We sell toys and small gadgets online under our own brand, and want a palm-sized camera quadcopter with caged propellers for beginners. Broken propellers, dead batteries and frightened parents cause most returns in this class.

1. Volume: 100,000 a year.
2. Price: the kit sells at US$79 with controller and two batteries. Aim for US$22 ex works for the aircraft with one battery.
3. It must fit our gift-box tray: 200 mm wide, 160 mm long, 45 mm high, ready to fly.
4. Mass with battery: 150 g at most.
5. Hover for 0.13 hours on a charge, drawing 28 W from a 3.7 V pack. Our pack approval covers single lithium cells only.
6. At half charge it must still lift 1.2 times its own weight, for a light breeze.
7. A 40 mm ball, standing for a palm or a cheek, must not reach a blade when laid on the aircraft from above or the side.
8. Owners must clear hair from the propellers without tools, and change a propeller with a small screwdriver.
9. Live picture, with the view steered from the controller between level and straight down in 2 seconds or less.
10. It holds height and position indoors with hands off the sticks.
11. The battery changes by hand with no loose wires, and charges outside the aircraft from a USB-C lead.
12. It may lie in a warehouse for six months with the battery fitted. It must not start in its packing or drain itself flat.
13. It works with our existing controller: 2.4 GHz for the sticks, reaching 80 m, and Wi-Fi for the picture.
14. The maker is a toy-electronics moulder. No tool may have more than three side actions, and final assembly is by hand with screwdrivers.

---

**Eight minutes asked of one cell**

The energy comes first. 28 W for 0.13 h is 3.6 Wh, and at 3.7 V that is 0.98 Ah, so I take a 1,000 mAh pouch cell of 30 x 40 x 11 mm, a single one as the pack approval requires. It weighs 25 g, a sixth of the mass limit, and a cell of twice the size would take the aircraft past that limit.

The tray sets the propellers. A guard ring needs about 4.2 mm of radius beyond the blade for running gap and wall. Three-inch propellers would make two rings in line 2 x 84.6 = 169 mm long, over the 160 mm. With 62 mm propellers the rings are 70.6 mm across. At 74 mm from front to rear and 109.4 mm from side to side, the aircraft measures 180 x 144.6 mm. Folding arms would save box space that nobody asked for, and cost four hinges and locks.

Brushed motors would be cheaper, but their brushes wear out within the owner's first season, and returns cost more than the saving. I choose 1104 brushless outrunners of 8,500 rpm/V, driving the propellers directly. Torque per amp is 30/(π x 8,500) = 1.12 mN m. Hover needs an estimated 2.85 mN m at 15,400 rpm, or about 2.8 A in the windings; the cell gives less, since the controllers then run below full throttle. At the 4.3 A limit a motor gives (4.3 - 0.22) x 1.12 = 4.6 mN m. Thrust follows torque, so fresh thrust is 1.6 times the weight. Two small ball bearings in each motor carry the shaft. Four motors and 0.8 A for the electronics make 18 A, which a 25C cell can give.

**Rings that hold their own cages**

One moulding carries the deck, four rings, twelve struts and the motor pads. Separate arms would bring joints exactly where crashes load them. It is PC-ABS for toughness. The hull, roof pieces and belly see less, and the price keeps them in plain ABS, with walls of about 1 mm.

The cages must come off by hand, so screws are out. Each has four hooks that drop into slots in the ring and turn 2.2 degrees under ledges; a tab then drops into a notch. Lifting the outermost leg frees it. The mould's upper half forms the slots and its lower half the pockets under the ledges, so the largest tool needs no side action. The slots would leave under 0.3 mm of wall towards the blades, so the bore comes in locally to 32.35 mm radius. There the blade tips pass at 1.1 mm; elsewhere the gap is 1.9 mm.

The cage rods are only 1.2 mm wide, to let air through. Plain nylon would be too limp at that size, so they are nylon with 30% glass. The propellers are plain nylon, each centred by the 1.5 mm shaft and driven by two M1.4 screws from above. Two moulded dots mark the clockwise ones and a strut beside their motors, because a swapped propeller is another return.

**Cheeks thinner than the servo**

The camera head is 18 mm wide and hangs under the nose between two cheeks, each less than 5 mm deep. A 2 g servo measures 8.2 x 16 x 14.4 mm, so it cannot sit on the tilt axis. A pushrod from the nose would lose leverage towards the ends of a 90 degree swing. Three spur gears of module 0.4 do not. They have 26, 22 and 22 teeth, so the head turns slightly further than the servo.

The servo stalls at 20 mN m, which gives 17 at the head, and I count on 6 continuously. The 3 g head, even 5 mm out of balance, needs 0.15 mN m, and a small spring that takes up the gear play needs up to 1.3. The bracket is nylon, since its greased bores are also the bearings. The camera's four fine wires leave through the hollow left trunnion and lie in a slack half turn in the left cheek.

**A pack that leaves by the tail**

A hatch over a loose plug invites pulled wires. Instead the cell sits in a tray under a lid that is also the rear roof. It slides in on rails, and a barbed tongue catches the hull's sill; finger and thumb pinch the tongue to free it. The tray is the most demanding tool, with all three side actions allowed. An ultrasonic weld closes the pack without screws, so owners cannot open it. Four blades at 10 A each, two for each pole, carry 20 A against the 18 A peak. The USB-C socket is in the pack's front wall, reachable only with the pack out. A protection board and a charging board lie ahead of the cell.

The flight board stands on four silicone grommets, to keep vibration off its inertial sensor. Two soft 20 AWG leads bring the battery current, since a rigid connector would bridge the grommets. The board is to carry a barometer for height; an optical-flow camera in the belly holds position. The flight board's chips, barometer and main switch included, aren't in the model yet, nor are those of the protection board and the video board's supply. They must be laid out before release. The video board lies behind the grille, which lets in cooling air. Motor leads run in a channel under one strut of each ring, where small ribs pinch them. The power button toggles a main switch with no processor in between. Off, everything behind that switch is dead, and I estimate a drain of 7 microamps, or 0.03 Ah in six months.

**Putting it together**

Motors, leads and feet go on the frame first, then the flight board. The servo, head, gears and cheeks are built on the bracket in plain view, and this unit is screwed into the hull. Battery header, video board, grille and roof follow. The hull drops onto the frame. From below, the battery leads are soldered, the other plugs fitted and the flow sensor screwed on. Then four long screws clamp belly, frame and hull together. Removing the belly gives access to every flight-board plug. Propellers and cages follow after a test without blades, and the battery slides in last. Its pack is built and welded beforehand, since final assembly has only screwdrivers.

**Against the brief**

- Size: met, 180 x 144.6 x about 40.5 mm.
- Mass: my budget is 129 g, but adding up the pieces gives about 136 g. Either is under 150 g; to be weighed.
- Hover time and power: missed. I now expect 8.2 A, which is 30 W, and 1.0 Ah/8.2 A empties the cell in 7.3 minutes. With a landing reserve, about 6 remain. A larger cell adds mass and draws more. At 150 g, where the changes below may take the aircraft, the rotors' 7.4 A become 7.4 x (150/136)^1.5 = 8.6 A, and with 0.8 A for the electronics about 5 minutes remain, at 35 W. Will the buyer take that, less what closer rods and grids cost in lift?
- Lift at half charge: to be tested. I estimate 1.5 times the weight in all. The battery puts the centre of mass 3.8 mm behind the rotors' middle, so each rear rotor carries 34 x (1 + 3.8/37) = 37.5 g. That pair reaches about 1.36, and hovers at 3.0 A of its rated 3.2 A.
- 40 mm ball: met when laid on. The worst place is between a cage's middle ring and its rim, where about 1.3 mm is left to the blades. A hard push is to be tested.
- Hair and propellers: met; the cages turn off by hand and two screws free a propeller.
- View: met, 90 degrees in 1 second, with stops at 95. The head can also turn up, but the nose hides the sky.
- Holding position, the live picture and 80 m of reach: to be tested. Working with the existing controller isn't shown: the receiver must follow its radio protocol, which I have yet to get from the buyer.
- Battery change: met; a pinch of about 3.5 N frees the latch, and blades replace loose wires. USB-C: to be tested; the socket stands on the charging board with its mouth 0.1 mm inside the pack's front wall, so that a plug goes fully in. The charger chip and its lamp have still to be laid out on that board, and the model doesn't show them. At the 0.3 A I plan, a charge takes over 3 hours.
- Storage: the button sits 0.2 mm proud and needs 0.5 mm of travel, so flat packing cannot switch it on. The drain is to be tested.
- Side actions: met, three at most.
- Assembly with screwdrivers alone: missed. The two battery leads are soldered in place. They need an 18 A plug at the flight board, for which room must be found there and in the deck's slot, now 5.2 x 3.1 mm. The model still has the soldered leads, without this plug.
- Price: not costed. The one-piece frame without side actions, ABS shells, stock servo and fixed rings serve it. Quotes for parts and assembly, with the tools spread over 100,000 aircraft a year, must be set against the US$22 before release.

I cannot accept three weak spots. The rings of a cage are up to 15.3 mm apart, so a child's finger can pass, and the rotors are open from below. The cages need closer rods and each rotor a grid below, spaced by trial with a child's test finger, at some cost in lift. A hard bump can flex a ring onto its blades. And I estimate that a drop of much over 0.2 m onto a hard floor can bend the struts for good. Struts and rings must become thicker, until bump and drop tests leave the blades free, at the cost of mass and flight time that I am already short of.

The model that follows has none of these changes yet. They hold up the release, as do the battery plug, the layout of all four boards, the quotes, and the buyer's answers on flight time and the radio protocol. Before it I must also weigh the aircraft against the 14 g left, and work out lift, motor current and hover time again. All 14 g would take the rear motors to (3.0 - 0.22) x 150/136 + 0.22 = 3.3 A in hover, over their rated 3.2 A, so unless the changes stay well below that they need stronger motors.

design.py (build123d, millimetres) builds the pieces and their assembly, and ends with product, the parts list, where each made piece names the folder of its shop programs. Its other words: bodies: what moves as one, the first standing still; joins: how the copies of a body hold; joints: a tree, each at 0 in the pose drawn; after: joints that move first; stops: copies that meet at the end of a range; couples: gears, screws, belts and cables; followers: pushed along until they touch; springs: their two ends; cables: drawn only; order: each copy with the way it comes from, and how far; show: about six seconds of the product at work; comes_out: pulls right out; limbs: a latch, tab or flap that bends as part of its piece; yearly: how many are made in a year; spec: the ratings, loads, sizes and flows of such a product; turn: leaves its place by turning; drives: what moves each axis; tools: tool points with their payload; balances: it walks, flies, swims or balances. Part 1 of 3:

FILE: design.py
"""Caged-propeller camera quadcopter: four brushless rotors in guard rings, a tilting camera and a slide-in battery."""

import math
from functools import cache

from build123d import *


def polar(radius, angle, about=(0, 0)):
    return about[0] + radius * math.cos(math.radians(angle)), about[1] + radius * math.sin(math.radians(angle))


# ---------------------------------------------------------------- sizes
WALL = 1.0
DRAFT, LEAST_DRAFT = 0.8, 0.55
GAP = 0.1
SIDES = (1, -1)

# Thread-forming screws and their bosses
SHELL_SCREW, SHELL_PILOT, SHELL_CLEAR, SHELL_BOSS, SHELL_WELL = 1.7, 1.3, 1.9, 3.6, 3.6
SMALL_SCREW, SMALL_PILOT, SMALL_CLEAR, SMALL_BOSS, SMALL_WELL = 1.4, 1.1, 1.6, 3.1, 3.0
TAPPING = {"Case screw": (SHELL_SCREW, 10), "Shell screw": (SHELL_SCREW, 5), "Board screw": (SMALL_SCREW, 7), "Small screw": (SMALL_SCREW, 5),
           "Short screw": (SMALL_SCREW, 4)}

# Guard rings
WIDTH, RING_R = 180, 35.3
ROTOR_X, ROTOR_Y = WIDTH / 2 - RING_R, 37
RING_Z0, RING_CREASE_Z, RING_Z1 = 11.5, 15.5, 19.5
RING_TOP_R, RING_FOOT_R, RING_BORE_R, LEDGE_R, LEDGE_Z = 35.2, 35, 33.15, 32.5, 14.1
CAGE_TURN = 5
CAGE_TURNS = (180 + CAGE_TURN, -CAGE_TURN, CAGE_TURN, 180 - CAGE_TURN)
STRUT_ANGLES, STRUT_W = (55, 295), 2.7
LEAD_ANGLE, LEAD_STRUT_W, CHANNEL_W = 170, 4, 1.8
STRUT_Z, STRUT_DEPTH, STRUT_FLAT_R = 9.6, 3.2, 17
PAD_R, PAD_Z = 7.6, 10
PAD_BORE_R, PAD_TOP, PLUG_WINDOW_W, PLUG_WINDOW_RS = 5.9, 1.5, 5.6, (3.4, 5.7)
FOOT_D, FOOT_BORE, FOOT_T = 14.8, 8.8, 1
PINCH_RS, PINCH_W = (11, 16), 1.5
BRIDGE_W = 8

# Deck between the rings
DECK_Z, DECK_T, DECK_HALF, DECK_RIB = RING_CREASE_Z, 1.4, 17.1, 1.5
DECK_Y0, DECK_Y1, WINDOW_HALF = -21, 46.8, 11.3
BEAMS, BEAM_W = ((14.9, -14), (13.6, 44.3)), 2.5  # beams run from ring to ring through each pair of case screws and along the deck's front edge
CASE_SCREWS = [(s * x, y) for x, y in BEAMS for s in SIDES]
DECK_WINDOWS = ((-11, 14), (18, 41))
ARMS, ARM_ROOT_X, ARM_TIP_X = ((-33.3, BEAMS[0][1] + BEAM_W / 2), (21, BEAMS[1][1] + BEAM_W / 2)), 13.6, 31
BOARD_SCREWS = [(s * 12.75, y) for y in (-7, 37) for s in SIDES]
BELLY_PINS, BELLY_PIN_D = ((13.6, 12), (-13.6, 22)), 2

# Cages
HUB_RING_R, MID_RING_R, RIM_R0, RIM_R1, RIM_H = 6.6, 23.3, 33.4, 35.2, 1.4
CAGE_H, CAGE_SLOPE, KNEE_R, KNEE_Z, SHIN_R, SHIN_Z = 8.6, 3.5, 30.7, 6.3, 33.55, 2.9
ROD_W, ROD_H, ROD_BELLY, HUB_RING_W, MID_RING_W = 1.2, 1.15, 0.3, 1.3, 1.5
BLEND_R = 1.2  # where a rod runs into a ring
SPOKES, END_LEG_ANGLE = 9, 149
END_LEG_SWING = (160, 155.5, 152.2, 150.8, 150.2, 149.7, 149.3, 149)
# Bayonet: four hooks drop into slots in the guard ring, and a short turn slides their toes under its ledges
HOOK_ANGLES, HOOK_R0, HOOK_R1, HOOK_PLAY, HOOK_WALL_R = (62, 130, -130, -58), RIM_R0, 34.2, 0.08, 32.35
HOOK_W, HOOK_L, TOE_L, TOE_H, HOOK_LEAD, BAYONET_TURN = 2.4, 2, 1.1, 1.4, 0.45, 2.2
LOCK_W, LOCK_H = 2.4, 0.7  # a tab under the outermost leg then drops into a notch; lifting that leg frees the turn

# Propellers: 2.5 inch, three blades, 55 mm of pitch at the tips
BLADES, PROP_R, HUB_R, HUB_H, PROP_Z = 3, 31.1, 7.3, 6.1, 17
# Blade rows: radius, leading edge across and high, trailing edge across and high, thickness
BLADE_ROWS = ((4.5, 4.0, 5.5, -4.0, 0.7, 1.5), (9, 6.7, 5.6, -5.7, 0.5, 1.4), (14, 8.5, 5.6, -6.5, 0.4, 1.3), (20, 7.6, 5.3, -5.9, 0.4, 1.2),
              (26, 5.8, 4.4, -4.8, 0.9, 1.15), (30, 4.4, 3.7, -3.9, 1.3, 1.1), (PROP_R, 3.2, 3.3, -3.0, 1.5, 1.1))
BLADE_EDGE, BLADE_CAMBER = 0.7, 0.04
PROP_SCREW_R, PROP_HEAD_D, PROP_HEAD_H, PROP_SCREW_L = 4.1, 2.0, 0.5, 5.5
DOT_D, DOT_H, HUB_DOT_R, STRUT_DOT_RS = 1.4, 0.25, 3, (12.5, 15.5)  # two dots pair each clockwise propeller with its motor

# 1104 outrunner: three M1.4 on a 6.6 circle, 1.5 shaft, 681X bearings
MOTOR_D, BASE_T, CAN_Z0, CAN_Z1, CAN_WALL = 14, 0.9, 1.1, 6.8, 0.4
BELL_D, BELL_Z, BELL_T = 11.8, 8.6, 1.8
MOTOR_THREAD, MOTOR_PITCH, MOTOR_PCD, MOTOR_SCREW_ANGLES = 1.4, 0.3, 6.6, (60, 180, 300)
SHAFT_D, BEARING_D, BEARING_H, TUBE_D, TUBE_Z = 1.5, 4, 2, 4.8, 6.2
STATOR_D, STATOR_H, STATOR_Z, STATOR_TEETH, POLES = 11, 4, 2.2, 9, 12
TOOTH_W, TOOTH_ROOT_R, TOOTH_TIP_R, COIL_T = 0.9, 3.0, 5.0, 0.45
MOTOR_SCREW_L, MOTOR_HEAD_D, MOTOR_HEAD_H, BASE_HUB_T, RACE_D = 3, 2.5, 0.8, 1.6, 2.6
BEARING_ZS = (0.2, TUBE_Z - BEARING_H)

# Electrics
VOLTS, MOTOR_KV, MOTOR_OHMS, IDLE_AMPS, RATED_AMPS, MOTOR_AMPS, LINK_AMPS = 3.7, 8500, 0.155, 0.22, 3.2, 4.3, 0.8
PEAK_AMPS, TORQUE_AN_AMP = 4 * MOTOR_AMPS + LINK_AMPS, 30 / (math.pi * MOTOR_KV)

# Fuselage rows: y, half widths at the belly, waist, shoulder and roof, height of the roof's edge
FUSELAGE_ROWS = ((-46, 18.8, 19.2, 21.7, 16.3, 40.1), (-18, 18.9, 19.3, 22.1, 18.8, 40.1), (14, 18.7, 19.1, 20.6, 18.1, 39.2), (52, 18.3, 18.6, 18.9, 16.4, 37.2))
BELLY_Z, BELLY_SEAM_Z, WAIST_Z, SHOULDER_Z, SEAM_Z = 8.4, 11.1, 20, 29.3, 29.5
CROWN, ROOF_R, BELLY_R, BROW_R, BROW_SLOPE = 0.3, 1.8, 2.2, 3.8, 44
CHIN_Y, LIP_Y, LIP_Z, FACE_LEAN, FACE_H, FACE_HALF = -34, -43, 27.9, 25, 12.8, 19.6
CORNER_Y, HORN_Z, ROOF_SEAM_Y = -38.5, 31.3, -6.6
TAIL_Y, TAIL_LEAN, TAIL_CORNER = 49.5, 3, 1.4
RECESS_HALF, RECESS_TOP_Z = 13.4, 26.8
SCOOP_Y0, SCOOP_Y1, SCOOP_HALF0, SCOOP_HALF1, SCOOP_DEPTH, SCOOP_FLARE = 6.5, 36, 7.9, 10.8, 2.7, 30
FLOOR_Z, FLOOR_Y0, BAY_Z, BULKHEAD_T, ROOM_HALF0, ROOM_HALF1 = 23.5, -22.8, 22.3, 1.15, 17.9, 17.45  # the nose's floor and the battery bay's
CANOPY_SCREWS, WELL_Z = [(s * 15.3, -19.5) for s in SIDES], 32.5
CANOPY_Y1, CANOPY_RIB_YS, GRILLE_RIB_X = ROOF_SEAM_Y - 0.15, (-33.5, -11.5), 9
BUTTON_Y, BUTTON_Z, BUTTON_D, BUTTON_PROUD = -28, 34.8, 5.2, 0.2
BUTTON_PLAY = 0.3  # before it meets the switch
BELLY_SEAT_Z = 10.2
VENT_YS, VENT_X, VENT_L, VENT_W = (2, 5, 8, 28, 31, 34), 9, 9, 1.2

# Grille, measured up the face from the lip
GRILLE_V0, GRILLE_V1, GRILLE_ARCH, GRILLE_KNEE_V = 0.9, 12.1, 0.3, 3.0
GRILLE_HALF, GRILLE_TOP_HALF, GRILLE_FOOT_HALF = 17.8, 16.1, 14
SLOT_PITCH, SLOT_L, SLOT_W, SLOT_TOP_V, SLOT_ROWS = 1.8, 1.55, 0.65, 10.7, (16, 16, 18, 18, 18, 18)
GRILLE_T, GRILLE_TAB_V, GRILLE_TAB_L = 1.2, 6, 2.4

# Camera head, about its tilt axis. Rows: y, width, height, corner radius
PIVOT = (-46.5, 13.8)
HEAD_FRONT = ((0, 18, 13.8, 2.4), (-4.2, 17.3, 13.1, 3.3), (-7.8, 15.7, 11.8, 4.2), (-8.5, 14.6, 10.6, 3.9))
HEAD_REAR = ((0, 18, 13.8, 2.4), (9.5, 17.7, 13.5, 2.4), (10.2, 16.3, 12.1, 1.8))
LENS_Y = HEAD_FRONT[-1][0]
BEZEL_W, BEZEL_H, BEZEL_R, BEZEL_TAPER, BEZEL_T, LENS_D, LENS_RISE = 12.6, 8.1, 2.9, 0.5, 1.0, 3.7, 0.3
HEAD_WALL, HEAD_SCREWS = 1.15, ((5.9, 3.3), (-5.9, -3.3))
MODULE_W, MODULE_Y0, MODULE_Y1, BARREL_D, BARREL_L = 8, LENS_Y + BEZEL_T + HEAD_WALL, -1.2, 7, 1.4  # 8 x 8 module with an M7 lens
LENS_RIM_D, LENS_RIM_T = 5, 0.8
CUSHION_W, CUSHION_L, CUSHION_T, CUSHION_ROOM = 5.5, 7, 2, 1.35
SPIGOT_D, SPIGOT_L = 2.5, 0.7  # they line the two shells up
HEAD_SEAT_Y = HEAD_WALL + SPIGOT_L
TRUNNION_D, TRUNNION_BORE, TRUNNION_X, PLAY, COLLAR_D, COLLAR_X = 4, 1.8, 11.2, 0.2, 5.8, 9.4
KEY_D, KEY_FLATS, KEY_X, KEY_PRESS, JOURNAL_D = 3.2, 2.4, 11.5, 0.08, 5

# Cheeks and tilt gears
CHEEK_X0, CHEEK_X1, DISC_X1, DISC_R, DISC_EDGE_R, DISC_RIM_R, THIN = 9.7, 13.2, 14.6, 6.25, 2.8, 0.45, 0.9
PLATE_X = CHEEK_X0 + THIN
ARM_OUTLINE = ((-46.5, 8.1), (-37, 8.35), (-31, 10), (-31, 20.5), (-46.5, 19.6))
GEAR_MODULE, GEAR_W, GEAR_X, BACKLASH = 0.4, 1.4, 10.7, 0.03
PIVOT_TEETH, IDLER_TEETH, SERVO_TEETH, IDLER_RISE, SERVO_RISE, IDLER_PIN = 22, 22, 26, 3, 14, 3
IDLER = polar(GEAR_MODULE * (PIVOT_TEETH + IDLER_TEETH) / 2, IDLER_RISE, PIVOT)
SERVO = polar(GEAR_MODULE * (IDLER_TEETH + SERVO_TEETH) / 2, SERVO_RISE, IDLER)
IDLER_PHASE = IDLER_RISE + 180 + 180 / IDLER_TEETH
SERVO_PHASE = SERVO_RISE + 180 + 180 / SERVO_TEETH + (SERVO_RISE - IDLER_PHASE) * IDLER_TEETH / SERVO_TEETH
TILT, TILT_STOP, LUG_RS, LUG_HALF, LUG_H = 90, 95, (3.05, 3.85), 20, 0.95  # a lug on the pivot gear meets ribs in the cheek
IDLER_PIN_X, TIMING_D, TIMING_DEPTH, PEG_D, LEAD_PEGS = 12.5, 0.8, 0.2, 1.2, ((-39.6, 15.2), (-36.2, 13))
# Bias spring on the pivot gear's hub. It holds every tooth and pivot on one side of its play, with 0.7 N mm looking up, 1.0 level and 1.3 looking down.
SPRING_WIRE, SPRING_R, SPRING_COILS, SPRING_PITCH, SPRING_WIND, SPRING_BEND_R, SPRING_LEGS = 0.2, 2.45, 5, 0.21, 280, 0.5, (9, 2)
SPRING_X, SPRING_HUB_D, SPRING_HUB_H = GEAR_X + GEAR_W + 0.15, 4.2, 1.4
SPRING_ANGLE = IDLER_RISE + math.degrees(math.acos((SPRING_R + (IDLER_PIN + SPRING_WIRE) / 2) / math.dist(PIVOT, IDLER)))  # its long leg lies under the idler's pin
GEAR_CASE_R, CHEEK_SCREW, EAR_R = 6.75, (-20.2, 20.3), 2.1
BRACKET_SCREWS, BRACKET_Y1, FLANGE_T = [(s * 4.6, -19.5) for s in SIDES], -17, 1.1

# 2 g servo, about its output
SERVO_X0, SERVO_X1, SERVO_W, SERVO_L = -5, 9.4, 8.2, 16
SERVO_EAR_X, SERVO_EAR_L, SERVO_EAR_W, SERVO_HOLE = 7, 2.8, 4.4, 1.5
SERVO_NOSE_D, SPLINE_D, SPLINE_ROOT_D, SPLINE_TEETH, SPLINE_X = 5, 3, 2.7, 15, 11.9
HORN_D, HORN_T, HORN_SCREW_L, HORN_HEAD_H = 5, 0.8, 3, 0.5
SERVO_SCREW_Z = SERVO[1] - SERVO_W / 2 + SERVO_L + SERVO_HOLE
SERVO_FLOOR_Z, POCKET_Y1, LEAD_GAP_X = SERVO[1] - SERVO_W / 2, SERVO[0] + SERVO_W / 2 + 0.25, SERVO_X0 + 0.5

# Battery
PACK_Y0, TRAY_Z, TRAY_HALF, TRAY_RIB, RAIL_HALF, RAIL_H = ROOF_SEAM_Y, BAY_Z, 16.45, 1.2, 17.2, 1.2
GUIDE_YS, GUIDE_L, GUIDE_PLAY, RAMP_H, RAMP_L = (6, 37), 8, 0.15, 0.6, 2.5
CELL_W, CELL_L, CELL_T, CELL_Y0, TAPE_T = 30, 40, 11, 5.6, 0.5  # 113040 pouch cell, which may come 0.5 wider and 1 longer, and swell by 1
CELL_Y, CELL_Z, TRAY_Y1 = CELL_Y0 + CELL_L / 2, TRAY_Z + WALL + TAPE_T, TAIL_Y - 1.5
CELL_PLAY, SHIELD_T, SHIELD_Z, END_PAD_W, END_PAD_H, END_PAD_T = 0.4, 1.3, 33.3, 24, 6, 3.5
FLOOR_WINDOW_Y, FLOOR_WINDOW_W, FLOOR_WINDOW_L = 33.5, 21, 21
TAPE_W, TAPE_L, PAD_CORNER = CELL_W - 4, CELL_L + 1, 1
TAPE_Y = TRAY_Y1 - 0.4 - TAPE_L / 2
LATCH_W, LATCH_T, LATCH_Y0, LATCH_Y1, LATCH_DROP, LATCH_SWING, LATCH_PLAY = 12, 1.6, 32, 55, 1.35, 4.2, 0.5
BARB_Y, BARB_H, BARB_L = 47.35, 0.9, 2
SILL_Z = TRAY_Z - LATCH_DROP - LATCH_T - GAP
FLANGE_YS, WELD_SHEAR, WELD_SINK = (PACK_Y0 + TRAY_RIB + 0.1, TRAY_Y1 - 0.6), 0.25, 0.5
PLUG_X, PLUG_W, PLUG_H, BLADE_PITCH = -4.2, 12, 3.4, 2.5
USB_X, USB_W, USB_H, USB_L, CHARGE_LAMP_X = 7.4, 9, 3.2, 7.3, 14.7
HEADER_Y1, HEADER_L, HEADER_FLOAT, CONTACT_L, CONTACT_T = ROOF_SEAM_Y - 0.15, 3.4, 0.15, 4.5, 0.6
HEADER_EAR_W, HEADER_EAR_T, HEADER_EAR_Y, HEADER_TAIL_L = 15.2, 1.2, ROOF_SEAM_Y - BULKHEAD_T - 0.05, 1.6
POWER_LEAD_D, POWER_LEAD_Y, POWER_SLOT_HALF, POWER_PADS = 1.8, -17.5, 2.6, ((2.6, -7.4), (5.7, -7.4))
POWER_HOLE_AT, POWER_HOLE_D = (-0.6, -16), 6.5

# Boards
GROMMET_D, GROMMET_LIP, GROMMET_NECK, SLEEVE_D, SLEEVE_L, SLEEVE_FLANGE_D, SLEEVE_FLANGE_T = 4.4, 1.2, 3, 2, 3.1, 4.6, 0.3
FLIGHT_Z, FLIGHT_T, FLIGHT_HALF, FLIGHT_NOSE_HALF = DECK_Z + GROMMET_LIP, 1.0, 16.4, 12
FLIGHT_Y0, FLIGHT_SHOULDER_Y, FLIGHT_Y1 = -16, -11, 41.3
VIDEO_Z, VIDEO_T, VIDEO_HALF, VIDEO_Y0, VIDEO_Y1, VIDEO_EAR_X, VIDEO_EAR_W = 33.3, 0.8, 12.6, -36.4, -8.6, 16.9, 8
VIDEO_SCREWS = [(s * 10.1, -15.5) for s in SIDES]
VIDEO_PINS, VIDEO_POST_D = ((-10.4, -34.5), (12.9, -34.5)), 2.3
PACK_BOARD_Z, PACK_BOARD_T, PACK_BOARD_HALF, PACK_BOARD_Y0, PACK_BOARD_Y1 = 25.2, 0.8, 15, PACK_Y0 + TRAY_RIB + 0.2, CELL_Y0 - SHIELD_T
CHARGER_Z, CHARGER_T, CHARGER_HALF, CHARGER_Y0, CHARGER_Y1 = SEAM_Z + GAP + TRAY_RIB, 0.8, 18, PACK_Y0 + TRAY_RIB, CELL_Y0 - SHIELD_T
FLIGHT_TOP, VIDEO_TOP, PACK_BOARD_TOP, CHARGER_TOP = FLIGHT_Z + FLIGHT_T, VIDEO_Z + VIDEO_T, PACK_BOARD_Z + PACK_BOARD_T, CHARGER_Z + CHARGER_T
BAROMETER_AT, FOAM_W, FOAM_T, FOAM_ROOM, FOAM_BORE = (-12.6, 17.6), 7, 2.5, 1.7, 3.6
WIFI_AT, WIFI_W, WIFI_T, WIFI_H = (0, -17.3), 15.4, 0.8, 2.4  # ESP32-S3-MINI-1U
COAX_AT, COAX_D, COAX_H, COAX_PLUG_D, COAX_PLUG_L, COAX_TURN = (-4.5, 6.1), 1.4, 1.4, 2, 3, 180  # its MHF3 antenna socket
FLOW_AT, FLOW_W, FLOW_L, FLOW_Z, FLOW_LENS_D, FLOW_HOLES = (0, 16), 18, 10, 11.5, 5, 13
FLOW_T, FLOW_SCREWS = 0.8, [(FLOW_AT[0] + s * FLOW_HOLES / 2, FLOW_AT[1]) for s in SIDES]
LAMP_AT, LAMP_D, ANTENNA_AT, BOARD_CORNER = (0, 38.5), 2.4, (15.1, 17.2), 1
LAMP_COLLAR_D, LAMP_COLLAR_Z = 4, 2.5
PACK_POSTS, POST_D, POST_HOLE = [(s * 14, 2.2) for s in SIDES], 1.5, 2
CELL_TABS, CELL_LEAD_XS, CELL_LEAD_Z = ((-6.7, 1.2), (12.6, -1)), (-6.7, 11), CELL_Z + 4.5
STACK_AT, STACK_PITCH = (-12, -1.7), 2
STACK_PINS = [(STACK_AT[0], STACK_AT[1] + k * STACK_PITCH) for k in (-1, 0, 1)]
CONTACT_Z, CONTACT_H = PACK_BOARD_TOP + PLUG_H / 2, 2.2
CONTACT_XS = [(k - 1.5) * BLADE_PITCH for k in range(4)]

# Sockets under the flight board and on top of the video board: x, y and the way their leads leave
SOCKET_PITCHES, SOCKET_L, SOCKET_H = {3: 1.5, 4: 1.2, 5: 1.2}, 4.6, 1.55  # by ways: 3.5 A for motors and servo, Pico-EZmate for the rest
FINE_PITCH, FINE_W, FINE_L, FINE_H = 0.8, 5.4, 2.7, 1.75  # JST SUR, for the camera's 36 AWG cores
MOTOR_SOCKETS = ((-7.7, -3, 270), (7.7, -3, 270), (6, 28.8, 0), (-6, 28.8, 180))
LINK_SOCKETS, FLOW_SOCKET = ((0, -3, 270), (-4.6, -30.4, 180)), (0, 5.9, 90)
SERVO_SOCKET, CAMERA_SOCKET = (9.4, -29, 270), (2.3, -33.2, 270)
SWITCH_X, SWITCH_L, SWITCH_W, SWITCH_H, SWITCH_STEM, SWITCH_TRAVEL = VIDEO_EAR_X + 0.5, 3.5, 2.9, 1.35, 0.7, 0.2


# ---------------------------------------------------------------- shared shapes
def run(height, angle=DRAFT):
    return abs(height) * math.tan(math.radians(angle))


def post(x, y, root, tip, d):
    """A drafted round post along z, d across at its tip."""
    plane = Plane((x, y, root), z_dir=(0, 0, math.copysign(1, tip - root)))
    return Solid.make_cone(d / 2 + run(tip - root), d / 2, abs(tip - root), plane)


def stud(x, y, root, tip, d):
    """A locating pin that points up, with a lead-in."""
    return turned([(0, root), (d / 2 + run(tip - root), root), (d / 2, tip - 0.4), (d / 2 - 0.3, tip), (0, tip)]).translate((x, y, 0))


def rib(xs, ys, root, tip, draft=DRAFT):
    """A drafted block along z that spans xs and ys at its root."""
    (x0, x1), (y0, y1), lean = sorted(xs), sorted(ys), run(tip - root, draft)
    outlines = [Wire.make_polygon([(x0 + e, y0 + e, z), (x1 - e, y0 + e, z), (x1 - e, y1 - e, z), (x0 + e, y1 - e, z)]) for z, e in ((root, 0), (tip, lean))]
    return Solid.make_loft(outlines, ruled=True)


def block(xs, ys, zs):
    (x0, x1), (y0, y1), (z0, z1) = sorted(xs), sorted(ys), sorted(zs)
    return Solid.make_box(x1 - x0, y1 - y0, z1 - z0, Plane((x0, y0, z0)))


def across(outline, x0, x1):
    """A side outline of (y, z) corners, drawn out along x."""
    return Solid.extrude(Face(Wire.make_polygon([(x0, y, z) for y, z in outline])), (x1 - x0, 0, 0))


def pin(at, x0, x1, d):
    """A cylinder along x through the point (y, z)."""
    return Solid.make_cylinder(d / 2, abs(x1 - x0), Plane((min(x0, x1), *at), z_dir=(1, 0, 0)))


def turned(outline):
    """A solid of revolution about z from (r, z) corners."""
    return Solid.revolve(Face(Wire.make_polygon([(r, 0, z) for r, z in outline])), 360, Axis.Z)


def both(half):
    return -half, half


# ---------------------------------------------------------------- fuselage
FACE = Plane((0, LIP_Y, LIP_Z), x_dir=(1, 0, 0), z_dir=(0, *polar(1, 180 - FACE_LEAN)))
CHIN_SLOPE = (LIP_Y - CHIN_Y) / (LIP_Z - BELLY_SEAM_Z)
HORN_Y = LIP_Y + run(HORN_Z - LIP_Z, FACE_LEAN)
NOSE_TOP = polar(FACE_H, 90 - FACE_LEAN, (LIP_Y, LIP_Z))


def facets():
    """The planes that break the nose's and the tail's corners on the right, with their normals outward."""
    _, _, waist, shoulder, roof, top = FUSELAGE_ROWS[0]
    lip, corner = Vector(FACE_HALF, LIP_Y, LIP_Z), Vector(shoulder + 0.2, CORNER_Y, SHOULDER_Z)
    brow, jaw = Vector(roof + 0.6, *NOSE_TOP), Vector(waist, CHIN_Y + CHIN_SLOPE * (WAIST_Z - 1 - BELLY_SEAM_Z), WAIST_Z - 1)
    tail = Vector(FUSELAGE_ROWS[-1][3] - TAIL_CORNER, TAIL_Y, SHOULDER_Z)
    return [Plane(lip, z_dir=(corner - lip).cross(brow - lip)), Plane(lip, z_dir=(jaw - lip).cross(corner - lip)),
            Plane(tail, z_dir=(1, 1, 0.25)), Plane(tail, z_dir=(1, 1, -0.09))]


@cache
def fuselage(inset=0.0):
    """The skin of the whole fuselage, or the room that lies a wall's thickness inside it."""
    with BuildPart() as body:
        for y, belly, waist, shoulder, roof, top in FUSELAGE_ROWS:
            with BuildSketch(Plane.XZ.offset(-y)) as section:
                with BuildLine():
                    flank = [(roof, top), (shoulder, SHOULDER_Z), (waist, WAIST_Z), (belly, BELLY_Z)]
                    Polyline(*flank, *[(-x, z) for x, z in reversed(flank)])
                    ThreePointArc((-roof, top), (0, top + CROWN), (roof, top))
                make_face()
                if inset:
                    offset(amount=-inset, kind=Kind.INTERSECTION)
                fillet(section.vertices().sort_by(Axis.Y)[-2:], ROOF_R - inset)
                fillet(section.vertices().sort_by(Axis.Y)[:2], BELLY_R - inset)
        loft()
        with BuildSketch(Plane.YZ) as side:
            low, high = BELLY_Z - 0.3, 43
            chin = (CHIN_Y + CHIN_SLOPE * (low - BELLY_SEAM_Z), low)
            with BuildLine():
                brow = JernArc(NOSE_TOP, polar(1, BROW_SLOPE), BROW_R, 6 - BROW_SLOPE)
                Polyline(NOSE_TOP, (LIP_Y, LIP_Z), chin, (TAIL_Y - run(SHOULDER_Z - low, TAIL_LEAN), low), (TAIL_Y, SHOULDER_Z),
                         (TAIL_Y - run(high - SHOULDER_Z, TAIL_LEAN), high), brow @ 1 + brow % 1 * ((high - (brow @ 1).Y) / (brow % 1).Y), brow @ 1)
            make_face()
            if inset:
                offset(amount=-inset, kind=Kind.INTERSECTION)
            fillet(side.vertices().sort_by(Axis.Y)[:2], BELLY_R - inset)
        extrude(amount=30, both=True, mode=Mode.INTERSECT)
        for facet in facets():
            for s in SIDES:
                at, way = facet.origin - facet.z_dir * inset, facet.z_dir
                split(bisect_by=Plane((s * at.X, at.Y, at.Z), z_dir=(s * way.X, way.Y, way.Z)), keep=Keep.BOTTOM)
    return body.part.solid()


def skin_at(start, way, inset=0.0):
    """Where a line from inside the fuselage leaves its skin, and the normal there."""
    hits = fuselage(inset).find_intersection_points(Axis(start, way))
    return max(hits, key=lambda hit: hit[0].dot(Vector(way)))


def above_seam():
    """All that lies over the seam between the hull and the roof pieces."""
    rise = (HORN_Z - SEAM_Z) / (CORNER_Y - HORN_Y)
    return across([(-60, SEAM_Z + rise * (CORNER_Y + 60)), (CORNER_Y, SEAM_Z), (70, SEAM_Z), (70, 60), (-60, 60)], -40, 40)


def grille_outline(grow=0.0):
    with BuildSketch() as outline:
        with BuildLine():
            for s in SIDES:
                Line((s * GRILLE_TOP_HALF, GRILLE_V1), (s * GRILLE_HALF, GRILLE_KNEE_V))
                TangentArc((s * GRILLE_FOOT_HALF, GRILLE_V0), (s * GRILLE_HALF, GRILLE_KNEE_V), tangent=(s, 0))
            Line((-GRILLE_FOOT_HALF, GRILLE_V0), (GRILLE_FOOT_HALF, GRILLE_V0))
            ThreePointArc((-GRILLE_TOP_HALF, GRILLE_V1), (0, GRILLE_V1 + GRILLE_ARCH), (GRILLE_TOP_HALF, GRILLE_V1))
        make_face()
        fillet(outline.vertices().filter_by(lambda v: abs(v.X) > GRILLE_FOOT_HALF + 1), 0.8)
        if grow:
            offset(amount=grow)
    return outline.sketch.face()


def grille_seat(depth=GRILLE_T + 0.05):
    return Solid.extrude(FACE.offset(-depth) * grille_outline(GAP), FACE.z_dir * (depth + 1))


def camera_recess(grow=0.0):
    """The room under the nose in which the camera swings."""
    ceiling = across([(LIP_Y - 2, 2 * LIP_Z - RECESS_TOP_Z + grow), (LIP_Y + 2, RECESS_TOP_Z + grow), (0, RECESS_TOP_Z + grow), (0, 0), (LIP_Y - 2, 0)], -20, 20)
    lean = run(RECESS_TOP_Z - BELLY_SEAM_Z, 0.6)
    sections = [Wire.make_polygon([(s * (RECESS_HALF + grow + e), y, z) for s, y in ((-1, -60), (1, -60), (1, CHIN_Y + grow + e - lean), (-1, CHIN_Y + grow + e - lean))])
                for z, e in ((BELLY_SEAM_Z - 5, run(RECESS_TOP_Z - BELLY_SEAM_Z + 5, 0.6)), (RECESS_TOP_Z + 4, -run(4, 0.6)))]
    return Solid.make_loft(sections, ruled=True).intersect(ceiling).solid()


def bracket_notch():
    return across([(CHIN_Y - 1, 5), (CHIN_Y + 1.6, 5), (CHIN_Y + 1.6, 22.2), (CHIN_Y, 20.5), (CHIN_Y - 1, 20.5)], *both(RECESS_HALF))


def arm_notches():
    return [block((s * (RECESS_HALF - 1), s * 25), (y0 - 2 * GAP, y1 + 2 * GAP), (5, DECK_Z + GAP)) for s in SIDES for y0, y1 in ARMS]


def over_bay_floor(sink=0.0):
    """The part of the hull that is open from above: the nose, and a step lower the battery bay."""
    step = ROOF_SEAM_Y - BULKHEAD_T / 2
    return across([(-60, 0), (FLOOR_Y0 - run(FLOOR_Z, 3), 0), (FLOOR_Y0 - run(sink, 3), FLOOR_Z - sink), (step, FLOOR_Z - sink), (step, BAY_Z - sink), (60, BAY_Z - sink),
                   (60, 60), (-60, 60)], -40, 40)


def lip_windows():
    """The room under each lip that holds the pack's rail down. It opens toward the tail in a ramp."""
    lip, ends = TRAY_Z + RAIL_H + GUIDE_PLAY, [(y - GUIDE_L / 2, y + GUIDE_L / 2) for y in GUIDE_YS]
    sides = [[(y0, BAY_Z - 2), (y1, BAY_Z - 2), (y1, lip + RAMP_H), (y1 - RAMP_L, lip), (y0, lip)] for y0, y1 in ends]
    return [across(side, s * (TRAY_HALF - 0.6), s * (RAIL_HALF + GUIDE_PLAY)) for s in SIDES for side in sides]


def bay_mouth():
    return rib(both(RAIL_HALF + 0.3), (TAIL_Y - 4, TAIL_Y + 30), SEAM_Z + 3, BAY_Z)


def latch_way():
    """The slot in the bay's floor along which the pack's latch runs, and the notch in the tail whose sill it catches."""
    return rib(both(LATCH_W / 2 + LATCH_PLAY), (FLOOR_WINDOW_Y, TAIL_Y + 30), BAY_Z + 0.5, SILL_Z)


def make_hull():
    rear = TAIL_Y - run(SHOULDER_Z - BELLY_SEAM_Z, TAIL_LEAN) - WALL
    with BuildPart() as upper_room:
        add(fuselage(WALL))
        add(over_bay_floor(), mode=Mode.INTERSECT)
        with BuildSketch(Plane.XY.offset(NOSE_TOP[1])):
            nose = [(GRILLE_HALF - 0.4, HORN_Y + 1.3), (20.7, CORNER_Y + 1.3), (24, CORNER_Y + 1.3), (24, 60)]
            Polygon(*nose, *[(-x, y) for x, y in reversed(nose)], align=None)
        extrude(amount=-NOSE_TOP[1], taper=0.6, mode=Mode.INTERSECT)
        add(camera_recess(WALL), mode=Mode.SUBTRACT)
    with BuildPart() as hull:
        add(fuselage())
        split(bisect_by=Plane.XY.offset(BELLY_SEAM_Z))
        add(above_seam(), mode=Mode.SUBTRACT)
        add(upper_room.part, mode=Mode.SUBTRACT)
        # Room for the flight board under the floors
        with BuildPart(mode=Mode.SUBTRACT):
            with BuildSketch(Plane.XY.offset(BELLY_SEAM_Z - 1)):
                wall = [(ROOM_HALF0, FLOOR_Y0 - 2), (ROOM_HALF0 - 0.15, 10), (ROOM_HALF1, rear - 1), (ROOM_HALF1 - 1, rear)]
                Polygon(*wall, *[(-x, y) for x, y in reversed(wall)], align=None)
            extrude(amount=FLOOR_Z - WALL - BELLY_SEAM_Z + 1, taper=LEAST_DRAFT)
            add(block(both(25), (ROOF_SEAM_Y - BULKHEAD_T - GAP, 60), (BAY_Z - WALL, FLOOR_Z)), mode=Mode.SUBTRACT)
        add([camera_recess(), bracket_notch(), grille_seat(), bay_mouth(), *arm_notches()], mode=Mode.SUBTRACT)
        add(block(both(GRILLE_HALF - 0.5), (HORN_Y - 0.2, CORNER_Y), (SEAM_Z - 0.2, 40)), mode=Mode.SUBTRACT)
        # Bulkhead and guides of the battery bay. The header's ears drop in between the bulkhead and two posts, which take the pack's pull and push
        with BuildPart(mode=Mode.PRIVATE) as fittings:
            add(rib(both(25), (ROOF_SEAM_Y - BULKHEAD_T, ROOF_SEAM_Y), BAY_Z - 0.3, SEAM_Z))
            ear_y, ear_x = HEADER_EAR_Y - HEADER_EAR_T, HEADER_EAR_W / 2 + HEADER_FLOAT
            for s in SIDES:
                add(rib((PLUG_X + s * (PLUG_W / 2 + HEADER_FLOAT), PLUG_X + s * (ear_x + 0.7)), (ear_y - BULKHEAD_T, ear_y), FLOOR_Z - 0.3, SEAM_Z - 0.6))
                add(rib((PLUG_X + s * ear_x, PLUG_X + s * (ear_x + BULKHEAD_T)), (ear_y - BULKHEAD_T, HEADER_EAR_Y + 0.5), FLOOR_Z - 0.3, SEAM_Z - 0.6))
                add([block((s * (TRAY_HALF + GUIDE_PLAY), s * 25), (y - GUIDE_L / 2, y + GUIDE_L / 2), (BAY_Z - 0.3, TRAY_Z + RAIL_H + 1.6)) for y in GUIDE_YS])
            add(fuselage(WALL / 2), mode=Mode.INTERSECT)
        add(fittings.part)
        add(lip_windows(), mode=Mode.SUBTRACT)
        notch = PLUG_W / 2 + HEADER_FLOAT + run(SEAM_Z + 1 - CONTACT_Z)
        add(rib((PLUG_X - notch, PLUG_X + notch), (HEADER_EAR_Y - 0.5, 0), SEAM_Z + 1, PACK_BOARD_TOP - GAP), mode=Mode.SUBTRACT)
        # A window that lightens the floor, the way of the battery's leads, and the collar that squeezes the barometer's foam
        add(post(*BAROMETER_AT, BAY_Z - 0.5, FLIGHT_TOP + FOAM_ROOM, FOAM_W - 0.6).cut(post(*BAROMETER_AT, FLIGHT_TOP, BAY_Z, FOAM_W - 2.6)))
        with BuildSketch(Plane.XY.offset(BAY_Z - 2)):
            with Locations((0, FLOOR_WINDOW_Y)):
                RectangleRounded(FLOOR_WINDOW_W, FLOOR_WINDOW_L, 3)
            with Locations(POWER_HOLE_AT):
                Circle(POWER_HOLE_D / 2)
        extrude(amount=FLOOR_Z - BAY_Z + 2.5, mode=Mode.SUBTRACT)
        add(latch_way(), mode=Mode.SUBTRACT)
        # Bosses
        for x, y in CASE_SCREWS:
            floor, wall = (FLOOR_Z, ROOM_HALF1 + 0.8) if y < ROOF_SEAM_Y else (BAY_Z, ROOM_HALF1 + 0.3)
            add(post(x, y, floor - 0.5, DECK_Z, SHELL_BOSS))
            add(rib((x, math.copysign(wall, x)), (y - 0.55, y + 0.55), floor - 0.5, DECK_Z + 0.5))
            add(post(x, y, DECK_Z, floor - WALL - 0.3, SHELL_PILOT - 0.15), mode=Mode.SUBTRACT)
        for x, y in CANOPY_SCREWS:
            add(post(x, y, FLOOR_Z - 0.5, WELL_Z, SHELL_WELL + 1.9))
            add(post(x, y, FLOOR_Z - 2, WELL_Z - WALL, SHELL_WELL), mode=Mode.SUBTRACT)
            add(post(x, y, WELL_Z - 2, WELL_Z + 1, SHELL_CLEAR), mode=Mode.SUBTRACT)
        for x, y in VIDEO_SCREWS:
            add(post(x, y, FLOOR_Z - 0.5, VIDEO_Z, SMALL_BOSS))
            add(post(x, y, VIDEO_Z, VIDEO_Z - 5.5, SMALL_PILOT - 0.1), mode=Mode.SUBTRACT)
        for x, y in VIDEO_PINS:
            add([post(x, y, RECESS_TOP_Z + WALL / 2, VIDEO_Z, VIDEO_POST_D), stud(x, y, VIDEO_Z, VIDEO_TOP + 0.7, SMALL_CLEAR - 0.15)])
        for x, y in BRACKET_SCREWS:
            add(post(x, y, FLOOR_Z - 0.5, FLOOR_Z + 4.5, SHELL_BOSS))
            add(post(x, y, FLOOR_Z - WALL, FLOOR_Z + 3.7, SHELL_PILOT - 0.1), mode=Mode.SUBTRACT)
    return hull.part


def make_canopy():
    with BuildPart() as canopy:
        add(fuselage())
        add(above_seam(), mode=Mode.INTERSECT)
        add(rib(both(40), (-60, CANOPY_Y1), SEAM_Z - 0.5, 45), mode=Mode.INTERSECT)
        add(fuselage(WALL).intersect(rib(both(40), (-60, CANOPY_Y1 - WALL), SEAM_Z - 3, 45)).solid(), mode=Mode.SUBTRACT)
        # Bosses, locating ribs and the grille's stops
        with BuildPart(mode=Mode.PRIVATE) as fittings:
            for x, y in CANOPY_SCREWS:
                add(post(x, y, 41, WELL_Z, SHELL_BOSS))
                add(rib((x, math.copysign(24, x)), (y - 0.55, y + 0.55), 41, WELL_Z + 0.5))
            for s in SIDES:
                add(rib((s * GRILLE_RIB_X - 0.5, s * GRILLE_RIB_X + 0.5), (NOSE_TOP[0] + 0.75, NOSE_TOP[0] + 3), 41, NOSE_TOP[1] - 2.4))
                for y in CANOPY_RIB_YS:
                    add(rib((s * 18.6, s * 24), (y - 0.55, y + 0.55), 41, SEAM_Z))
            add(fuselage(WALL / 2), mode=Mode.INTERSECT)
        add(fittings.part)
        for y in CANOPY_RIB_YS:
            inside = skin_at((0, y, SEAM_Z - 1.3), (1, 0, 0), WALL)[0].X - GAP
            add([block((s * (18.6 + run(41 - SEAM_Z)), s * inside), (y - 0.39, y + 0.39), (SEAM_Z - 1.3, SEAM_Z + 0.1)) for s in SIDES])
        add(grille_seat(), mode=Mode.SUBTRACT)
        add([post(x, y, WELL_Z, WELL_Z + 6, SHELL_PILOT - 0.15) for x, y in CANOPY_SCREWS], mode=Mode.SUBTRACT)
        add(pin((BUTTON_Y, BUTTON_Z), 17.5, 25, BUTTON_D + 2 * GAP), mode=Mode.SUBTRACT)
    return canopy.part


def make_grille():
    with BuildPart() as grille:
        with BuildSketch():
            add(grille_outline())
            with BuildSketch(mode=Mode.SUBTRACT):
                for row, count in enumerate(SLOT_ROWS):
                    for k in range(-count // 2, count // 2):
                        with Locations(((k + 0.5) * SLOT_PITCH, SLOT_TOP_V - row * SLOT_PITCH)):
                            SlotOverall(SLOT_L, SLOT_W, rotation=45 if (k + row) % 2 == 0 else -45)
                with BuildSketch(mode=Mode.INTERSECT):
                    add(grille_outline(-0.65))
        extrude(amount=-GRILLE_T)
        # Tabs that lie behind the canopy's corners
        edge = GRILLE_HALF - (GRILLE_HALF - GRILLE_TOP_HALF) * (GRILLE_TAB_V - GRILLE_KNEE_V) / (GRILLE_V1 - GRILLE_KNEE_V)
        for s in SIDES:
            vs = (GRILLE_TAB_V - GRILLE_TAB_L / 2, GRILLE_TAB_V + GRILLE_TAB_L / 2)
            add(block((s * (edge - 1.0), s * (edge + 0.55)), vs, (-WALL - GAP, -WALL - GRILLE_T)))
    return grille.part


def button_face(depth=0.0):
    """The plane of the flank at the button, moved outward by depth."""
    at, way = skin_at((0, BUTTON_Y, BUTTON_Z), (1, 0, 0))
    return Plane(at + way * depth, z_dir=way)


def make_button():
    with BuildPart() as button:
        for d, outer, inner in ((BUTTON_D, BUTTON_PROUD, -WALL - 0.5), (BUTTON_D + 1.2, -WALL - 0.03, -WALL - 0.95)):
            disc = pin((BUTTON_Y, BUTTON_Z), 10, 30, d)
            add(disc.split(button_face(outer), Keep.BOTTOM).split(button_face(inner), Keep.TOP))
        add(pin((BUTTON_Y, BUTTON_Z), SWITCH_X + BUTTON_PLAY, SWITCH_X + 1.6, 1.6))
    return button.part


def scoop(grow=0.0):
    """The thumb recess in the battery's roof: a ramp that deepens toward the nose."""
    front, rear = (skin_at((0, y, SEAM_Z), (0, 0, 1))[0].Z for y in (SCOOP_Y0, SCOOP_Y1))
    low = Vector(0, SCOOP_Y0, front - SCOOP_DEPTH)
    ramp = Vector(0, SCOOP_Y1, rear - 0.1) - low
    floor = Plane(low, x_dir=(1, 0, 0), z_dir=(0, -ramp.Z, ramp.Y))
    half0, spread = SCOOP_HALF0 - run(SCOOP_DEPTH, SCOOP_FLARE), (SCOOP_HALF1 - SCOOP_HALF0 + run(SCOOP_DEPTH, SCOOP_FLARE)) / ramp.length
    with BuildPart() as recess:
        for height in (-grow, 5):
            out = run(1, SCOOP_FLARE) * height + grow / math.cos(math.radians(SCOOP_FLARE))
            y0, y1 = run(SCOOP_DEPTH, SCOOP_FLARE) - out, ramp.length + 9
            with BuildSketch(floor.offset(height)) as plan:
                Polygon(*[(s * (half0 + spread * y + out), y) for s, y in ((-1, y0), (1, y0), (1, y1), (-1, y1))], align=None)
                fillet(plan.vertices().sort_by(Axis.Y)[:2], 0.8 + out * 0.4)
        loft(ruled=True)
    return recess.part.solid()


def lid_room(wall=WALL):
    with BuildPart() as room:
        add(fuselage(wall))
        add(rib(both(40), (PACK_Y0 + wall - 0.05, 60), SEAM_Z - 1, 45), mode=Mode.INTERSECT)
        add(scoop(wall).intersect(block(both(30), (0, SCOOP_Y1 + 4), (0, 50))).solid(), mode=Mode.SUBTRACT)
    return room.part


def charger_notch(grow=0.0, top=CHARGER_TOP + USB_H + 0.2):
    """The opening in the lid's front wall for the USB socket and the charge lamp."""
    return rib((USB_X - USB_W / 2 - 0.3 - grow, CHARGE_LAMP_X + 0.9 + grow), (PACK_Y0 - 1, PACK_Y0 + 2), SEAM_Z - 0.5, top + grow)


def weld_steps(z):
    """A step along each flank inside the lid."""
    with BuildPart() as steps:
        add(fuselage(WALL / 2).intersect(block(both(30), FLANGE_YS, (z, z + 3 * WELD_SINK))).solid())
        add(Solid.extrude(fuselage(WALL + WELD_SHEAR).split(Plane.XY.offset(z), Keep.BOTTOM).faces().sort_by(Axis.Z)[-1], (0, 0, 2)), mode=Mode.SUBTRACT)
    return steps.part


def make_battery_lid(welded=True):
    """Its steps make a shear joint with the tray's flange. They are moulded lower, and melt back as the ultrasonic weld drives the lid down."""
    with BuildPart() as lid:
        add(fuselage())
        add(rib(both(40), (PACK_Y0, 60), SEAM_Z + GAP, 45), mode=Mode.INTERSECT)
        add([lid_room(), scoop(), charger_notch()], mode=Mode.SUBTRACT)
        add(weld_steps(CHARGER_Z if welded else CHARGER_Z - WELD_SINK))
        # Two posts keep the protection board on its seats, and their ribs the charging board on the tray's rim
        with BuildPart(mode=Mode.PRIVATE) as fittings:
            for x, y in PACK_POSTS:
                add([post(x, y, 41, PACK_BOARD_TOP, POST_D), rib((x, math.copysign(24, x)), (y - 0.55, y + 0.55), 41, CHARGER_TOP)])
            add(fuselage(WALL / 2), mode=Mode.INTERSECT)
        add(fittings.part)
    return lid.part


def socket_notch():
    return rib((PLUG_X - PLUG_W / 2 - 0.25, PLUG_X + PLUG_W / 2 + 0.25), (PACK_Y0 - 1, PACK_Y0 + 2), SEAM_Z + 2, PACK_BOARD_TOP - 0.15)


def latch_window():
    """The opening in the tray's floor over the latch; the cell's tape covers it."""
    return block(both(LATCH_W / 2 + LATCH_PLAY), (LATCH_Y0, TRAY_Y1 - run(SEAM_Z - TRAY_Z + 3)), (TRAY_Z - 0.02, TRAY_Z + WALL + 0.5))


def latch_side():
    """The latch from the side: a tongue under the floor, with a square barb behind its ramp and a tab that stands out of the tail."""
    top, knee = TRAY_Z - LATCH_DROP, BARB_Y - BARB_L
    low, root = top - LATCH_T, TRAY_Z - 0.05
    return [(LATCH_Y0 - 3.5, TRAY_Z + 0.3), (LATCH_Y0 - 3.5, TRAY_Z), (LATCH_Y0 - 1, root - LATCH_T), (LATCH_Y0, root - LATCH_T), (knee, low), (BARB_Y - 0.3, low - BARB_H),
            (BARB_Y, low - BARB_H), (BARB_Y, low), (LATCH_Y1, low), (LATCH_Y1, top - run(LATCH_Y1 - knee)), (knee, top), (LATCH_Y0, root), (LATCH_Y0, TRAY_Z + 0.3)]


def grip_side():
    """The shelf over the latch's tab. Finger and thumb pinch the two, which frees the barb, and pull by the shelf's ridge."""
    top = SEAM_Z + GAP
    return [(TAIL_Y - 1, top), (TAIL_Y - 1, top - LATCH_T), (LATCH_Y1, top - LATCH_T + run(LATCH_Y1 - TAIL_Y + 1)), (LATCH_Y1, top + 0.3), (LATCH_Y1 - 0.3, top + 0.6),
            (LATCH_Y1 - 1, top + 0.6), (LATCH_Y1 - 1.3, top)]

def make_battery_tray():
    """The pack's lower half, with the rails that it slides on."""
    top = SEAM_Z + GAP
    with BuildPart() as part:
        # Walls, rails and the rear wall, which follows the tail. Their front ends are chamfered, and the rails' tops ramped, to find the hull's lips
        add(block(both(TRAY_HALF), (PACK_Y0, 60), (TRAY_Z, top)))
        chamfer(part.edges().filter_by(Axis.Z).group_by(Axis.Y)[0], 0.5)
        with BuildPart():
            nose = PACK_Y0 + 1.5
            add(across([(nose, TRAY_Z), (60, TRAY_Z), (60, TRAY_Z + RAIL_H), (nose + RAMP_L, TRAY_Z + RAIL_H), (nose, TRAY_Z + RAIL_H - RAMP_H)], *both(RAIL_HALF)))
            with BuildSketch(Plane.XY.offset(TRAY_Z)):
                with Locations(*[(s * RAIL_HALF, nose) for s in SIDES]):
                    RegularPolygon(0.6, 4)
            extrude(amount=RAIL_H, mode=Mode.SUBTRACT)
        add(block(both(RAIL_HALF), (TAIL_Y - 1.8, 60), (TRAY_Z, top)))
        add(across([(PACK_Y0 + run(top - TRAY_Z, 0.6), TRAY_Z), (TAIL_Y - run(SHOULDER_Z - TRAY_Z, TAIL_LEAN), TRAY_Z), (TAIL_Y + run(top - SHOULDER_Z, TAIL_LEAN), top), (PACK_Y0, top)], -30, 30), mode=Mode.INTERSECT)
        # Flange that closes the lid's overhang and is welded into it
        add(fuselage(WALL + 0.03).intersect(block(both(30), FLANGE_YS, (top, top + TRAY_RIB))).solid())
        add(rib(both(CELL_W / 2 + CELL_PLAY), (PACK_Y0 + TRAY_RIB, TRAY_Y1), top + 2, TRAY_Z + WALL), mode=Mode.SUBTRACT)
        add([socket_notch(), latch_window()], mode=Mode.SUBTRACT)
        add([across(side, *both(LATCH_W / 2)) for side in (latch_side(), grip_side())])
        # A tongue closes the lid's notch under the USB socket
        add(block(both(TRAY_HALF), (PACK_Y0, PACK_Y0 + WALL), (top, CHARGER_TOP)).intersect(charger_notch(-0.15)).solid())
        # Seats of the protection board, and the wall that keeps both boards' edges off the cell, notched for its leads
        add([block((s * (PACK_BOARD_HALF - 1), s * (TRAY_HALF - 0.5)), (PACK_BOARD_Y0 - 0.3, PACK_BOARD_Y1 + 0.5), (TRAY_Z + 0.5, PACK_BOARD_Z)) for s in SIDES])
        shield = rib(both(TRAY_HALF - 0.5), (PACK_BOARD_Y1 + 0.05, CELL_Y0), TRAY_Z + 0.5, SHIELD_Z, LEAST_DRAFT)
        add(shield.cut(*[rib((x - 0.9, x + 0.9), (0, 10), SHIELD_Z + 1, CELL_LEAD_Z - 1) for x in CELL_LEAD_XS]))
    return part.part


def make_belly_cover():
    floor = BELLY_Z + WALL
    with BuildPart() as belly:
        add(fuselage())
        split(bisect_by=Plane.XY.offset(BELLY_SEAM_Z), keep=Keep.BOTTOM)
        add(fuselage(WALL), mode=Mode.SUBTRACT)
        add(block(both(RECESS_HALF), (-40, CHIN_Y + 2.2), (0, 20)), mode=Mode.SUBTRACT)
        with BuildPart(mode=Mode.PRIVATE) as wells:
            add([post(x, y, floor - 0.3, RING_Z0, SHELL_WELL + 1.7) for x, y in CASE_SCREWS])
            add([block((x, math.copysign(20, x)), (y - 1.5, y + 1.5), (floor - 0.3, BELLY_SEAM_Z)) for x, y in CASE_SCREWS])
            add(fuselage(WALL / 2), mode=Mode.INTERSECT)
        add(wells.part)
        for x, y in CASE_SCREWS:
            add([post(x, y, BELLY_Z - 1, BELLY_SEAT_Z, SHELL_WELL), post(x, y, BELLY_Z, RING_Z0 + 1, SHELL_CLEAR)], mode=Mode.SUBTRACT)
        add([stud(x, y, floor - 0.3, DECK_Z - 0.2, BELLY_PIN_D) for x, y in BELLY_PINS])
        add(post(*LAMP_AT, floor - 0.3, BELLY_Z + LAMP_COLLAR_Z, LAMP_D + 2))
        with BuildSketch(Plane.XY.offset(BELLY_Z - 1)):
            with Locations(*[(s * VENT_X, y) for s in SIDES for y in VENT_YS]):
                SlotOverall(VENT_L, VENT_W)
            with Locations(FLOW_AT):
                Circle(FLOW_LENS_D / 2 + 0.3)
            with Locations(LAMP_AT):
                Circle(LAMP_D / 2 + GAP)
        extrude(amount=5, mode=Mode.SUBTRACT)
    return belly.part


def make_light_guide():
    """It leads the status lamp's light out through the belly."""
    collar, top, r = LAMP_COLLAR_Z, FLIGHT_Z - BELLY_Z - 1.2, LAMP_D / 2
    with BuildPart() as guide:
        with BuildSketch(Plane.XZ):
            Polygon((0, 0), (r - 0.3, 0), (r, 0.3), (r, collar), (LAMP_COLLAR_D / 2, collar), (LAMP_COLLAR_D / 2, collar + 1), (r, collar + 1), (r - 0.1, top), (0, top), align=None)
        revolve(axis=Axis.Z)
    return guide.part


# ---------------------------------------------------------------- frame
def strut_sweep(drop, end_z, flat_r=STRUT_FLAT_R, end_r=LEDGE_R + 0.8):
    """All that lies under a strut's sweep: level from the pad, then curving up to the ring."""
    with BuildPart() as dish:
        with BuildSketch(Plane.XZ):
            with BuildLine():
                level = Line((0, STRUT_Z - drop), (flat_r, STRUT_Z - drop))
                TangentArc(level @ 1, (end_r, end_z), tangent=(1, 0))
                Polyline((end_r, end_z), (RING_R + 3, end_z), (RING_R + 3, -20), (0, -20), level @ 0)
            make_face()
        extrude(amount=LEAD_STRUT_W, both=True)
    return dish.part.solid()


def strut(width):
    with BuildPart() as bar:
        add(across([(s * (width / 2 - run(RING_CREASE_Z - z, LEAST_DRAFT)), z) for s, z in ((-1, 4), (1, 4), (1, RING_CREASE_Z), (-1, RING_CREASE_Z))], PAD_R - 1, RING_FOOT_R - 0.9))
        add(strut_sweep(0, LEDGE_Z + 0.2), mode=Mode.INTERSECT)
        add(strut_sweep(STRUT_DEPTH, RING_Z0 + 0.1, STRUT_FLAT_R + 1, RING_FOOT_R - 0.6), mode=Mode.SUBTRACT)
    return bar.part


def in_ring(angle, side, section):
    """A piece of a ring at one hook. section: its (r, z) corners; side: its (t, z) corners, with t anticlockwise along the ring from the face of the hook's stem."""
    x, y = polar((HOOK_R0 + HOOK_R1) / 2, angle)
    prism = Face(Wire.make_polygon([(x - (t + HOOK_W / 2) * math.sin(math.radians(angle)), 0, z) for t, z in side]))
    return Solid.extrude(prism, (0, math.copysign(2 * RING_R, y), 0)).intersect(turned(section)).solid()


def on_ring(shapes, hand):
    """From the cage's coordinates to those of the front right ring (hand 1) or the rear right one (-1)."""
    return [shape.rotate(Axis.Z, -hand * CAGE_TURN).translate((0, 0, RING_Z1)) for shape in shapes]


def hook_slots():
    """The blind slots that the cage's hooks drop into, and the notch for its tab."""
    floor, lean = -HOOK_L - TOE_H - 0.2, run(HOOK_L + TOE_H + 0.7, LEAST_DRAFT)
    r0, r1, back = HOOK_R0 - HOOK_PLAY, HOOK_R1 + HOOK_PLAY, -HOOK_W - math.radians(BAYONET_TURN) * HOOK_R1 - 0.25
    side = [(back, floor), (HOOK_PLAY, floor), (HOOK_PLAY + 2 * lean, 0.5), (back - lean, 0.5)]
    slots = [in_ring(angle, side, [(r0 + lean, floor), (r1 - lean, floor), (r1, 0.5), (r0, 0.5)]) for angle in HOOK_ANGLES]
    return [*slots, block((LEDGE_R, r1), both(LOCK_W / 2 + GAP), (-LOCK_H - GAP, 1))]


def toe_pockets(grow=0.0):
    """The pockets from below, whose roofs are the ledges that the toes slide under."""
    low, roof, tip = RING_Z0 - RING_Z1 - 1.5, HOOK_PLAY - HOOK_L + grow, TOE_L + 0.25 + grow
    r0, r1, lean = HOOK_R0 - HOOK_PLAY / 2 - grow, HOOK_R1 + HOOK_PLAY / 2 + grow, run(roof - low, LEAST_DRAFT)
    side = [(-lean - 3 * grow, low), (tip + lean, low), (tip, roof), (0.5, roof), (grow / 2, roof + 0.3)]
    return [in_ring(angle, side, [(r0 - lean, low), (r1 + lean, low), (r1, roof + 0.3), (r0, roof + 0.3)]) for angle in HOOK_ANGLES]


def hook_wall(angle):
    """The bore comes in a little at each hook, so that the wall beside its slot fills."""
    middle, waist, outlines = angle - BAYONET_TURN / 3, LEDGE_Z - 0.6, []
    for z, r in ((RING_Z0, HOOK_WALL_R + 0.1), (waist, HOOK_WALL_R), (RING_Z1, HOOK_WALL_R + run(RING_Z1 - waist, 0.6))):
        first, crest, last, *back = [(*polar(radius, middle + a), z - RING_Z1) for radius, a in ((r, -5), (r, 0), (r, 5), (r + 1, 15), (r + 1.5, 0), (r + 1, -15))]
        outlines.append(Wire([Edge.make_three_point_arc(first, crest, last), *Wire.make_polygon([last, *back, first], close=False).edges()]))
    return Solid.make_loft(outlines, ruled=True)


@cache
def guard_ring():
    """The front right guard ring with its struts and motor pad, about the rotor's axis."""
    with BuildPart() as part:
        with BuildSketch(Plane.XZ) as ring:
            Polygon((LEDGE_R + 0.2, RING_Z0), (RING_FOOT_R, RING_Z0), (RING_R, RING_CREASE_Z), (RING_TOP_R, RING_Z1), (RING_BORE_R + 0.1, RING_Z1),
                    (RING_BORE_R, LEDGE_Z + 0.7), (LEDGE_R, LEDGE_Z), (LEDGE_R, LEDGE_Z - 0.7), align=None)
            fillet(ring.vertices().group_by(Axis.Y)[0].sort_by(Axis.X)[-1], 0.5)
        revolve(axis=Axis.Z)
        add([strut(LEAD_STRUT_W).rotate(Axis.Z, LEAD_ANGLE), *[strut(STRUT_W).rotate(Axis.Z, angle) for angle in STRUT_ANGLES]])
        with BuildSketch(Plane.XZ):
            Polygon((1.9, PAD_Z), (PAD_R - 0.2, PAD_Z), (PAD_R, PAD_Z - 0.2), (FOOT_D / 2, FOOT_T), (PAD_BORE_R + 0.1, FOOT_T),
                    (PAD_BORE_R, PAD_Z - PAD_TOP), (1.9, PAD_Z - PAD_TOP), align=None)
        revolve(axis=Axis.Z)
        add([post(*polar(MOTOR_PCD / 2, LEAD_ANGLE + a), PAD_Z - 2, PAD_Z + 1, SMALL_CLEAR) for a in MOTOR_SCREW_ANGLES], mode=Mode.SUBTRACT)
        # The motor's plug drops through a window in the pad; its leads lie in a channel, where two pairs of ribs pinch them
        section = [(s * (CHANNEL_W / 2 + (STRUT_Z - z) * run(1, LEAST_DRAFT)), z) for s, z in ((-1, 0), (1, 0), (1, RING_CREASE_Z), (-1, RING_CREASE_Z))]
        channel = across(section, PAD_BORE_R - 1, RING_R + 2).intersect(strut_sweep(WALL, LEDGE_Z - 0.9)).solid()
        pinches = [block((r - 0.5, r + 0.5), (s * PINCH_W / 2, s * CHANNEL_W), (STRUT_Z - STRUT_DEPTH, STRUT_Z)) for r in PINCH_RS for s in SIDES]
        window = block(PLUG_WINDOW_RS, both(PLUG_WINDOW_W / 2), (PAD_Z - 2, PAD_Z + 1)).intersect(post(0, 0, PAD_Z - 3, PAD_Z + 2, 2 * PAD_BORE_R - 0.3)).solid()
        add([channel.cut(*pinches).rotate(Axis.Z, LEAD_ANGLE), window.rotate(Axis.Z, LEAD_ANGLE)], mode=Mode.SUBTRACT)
    return part.part.solid()
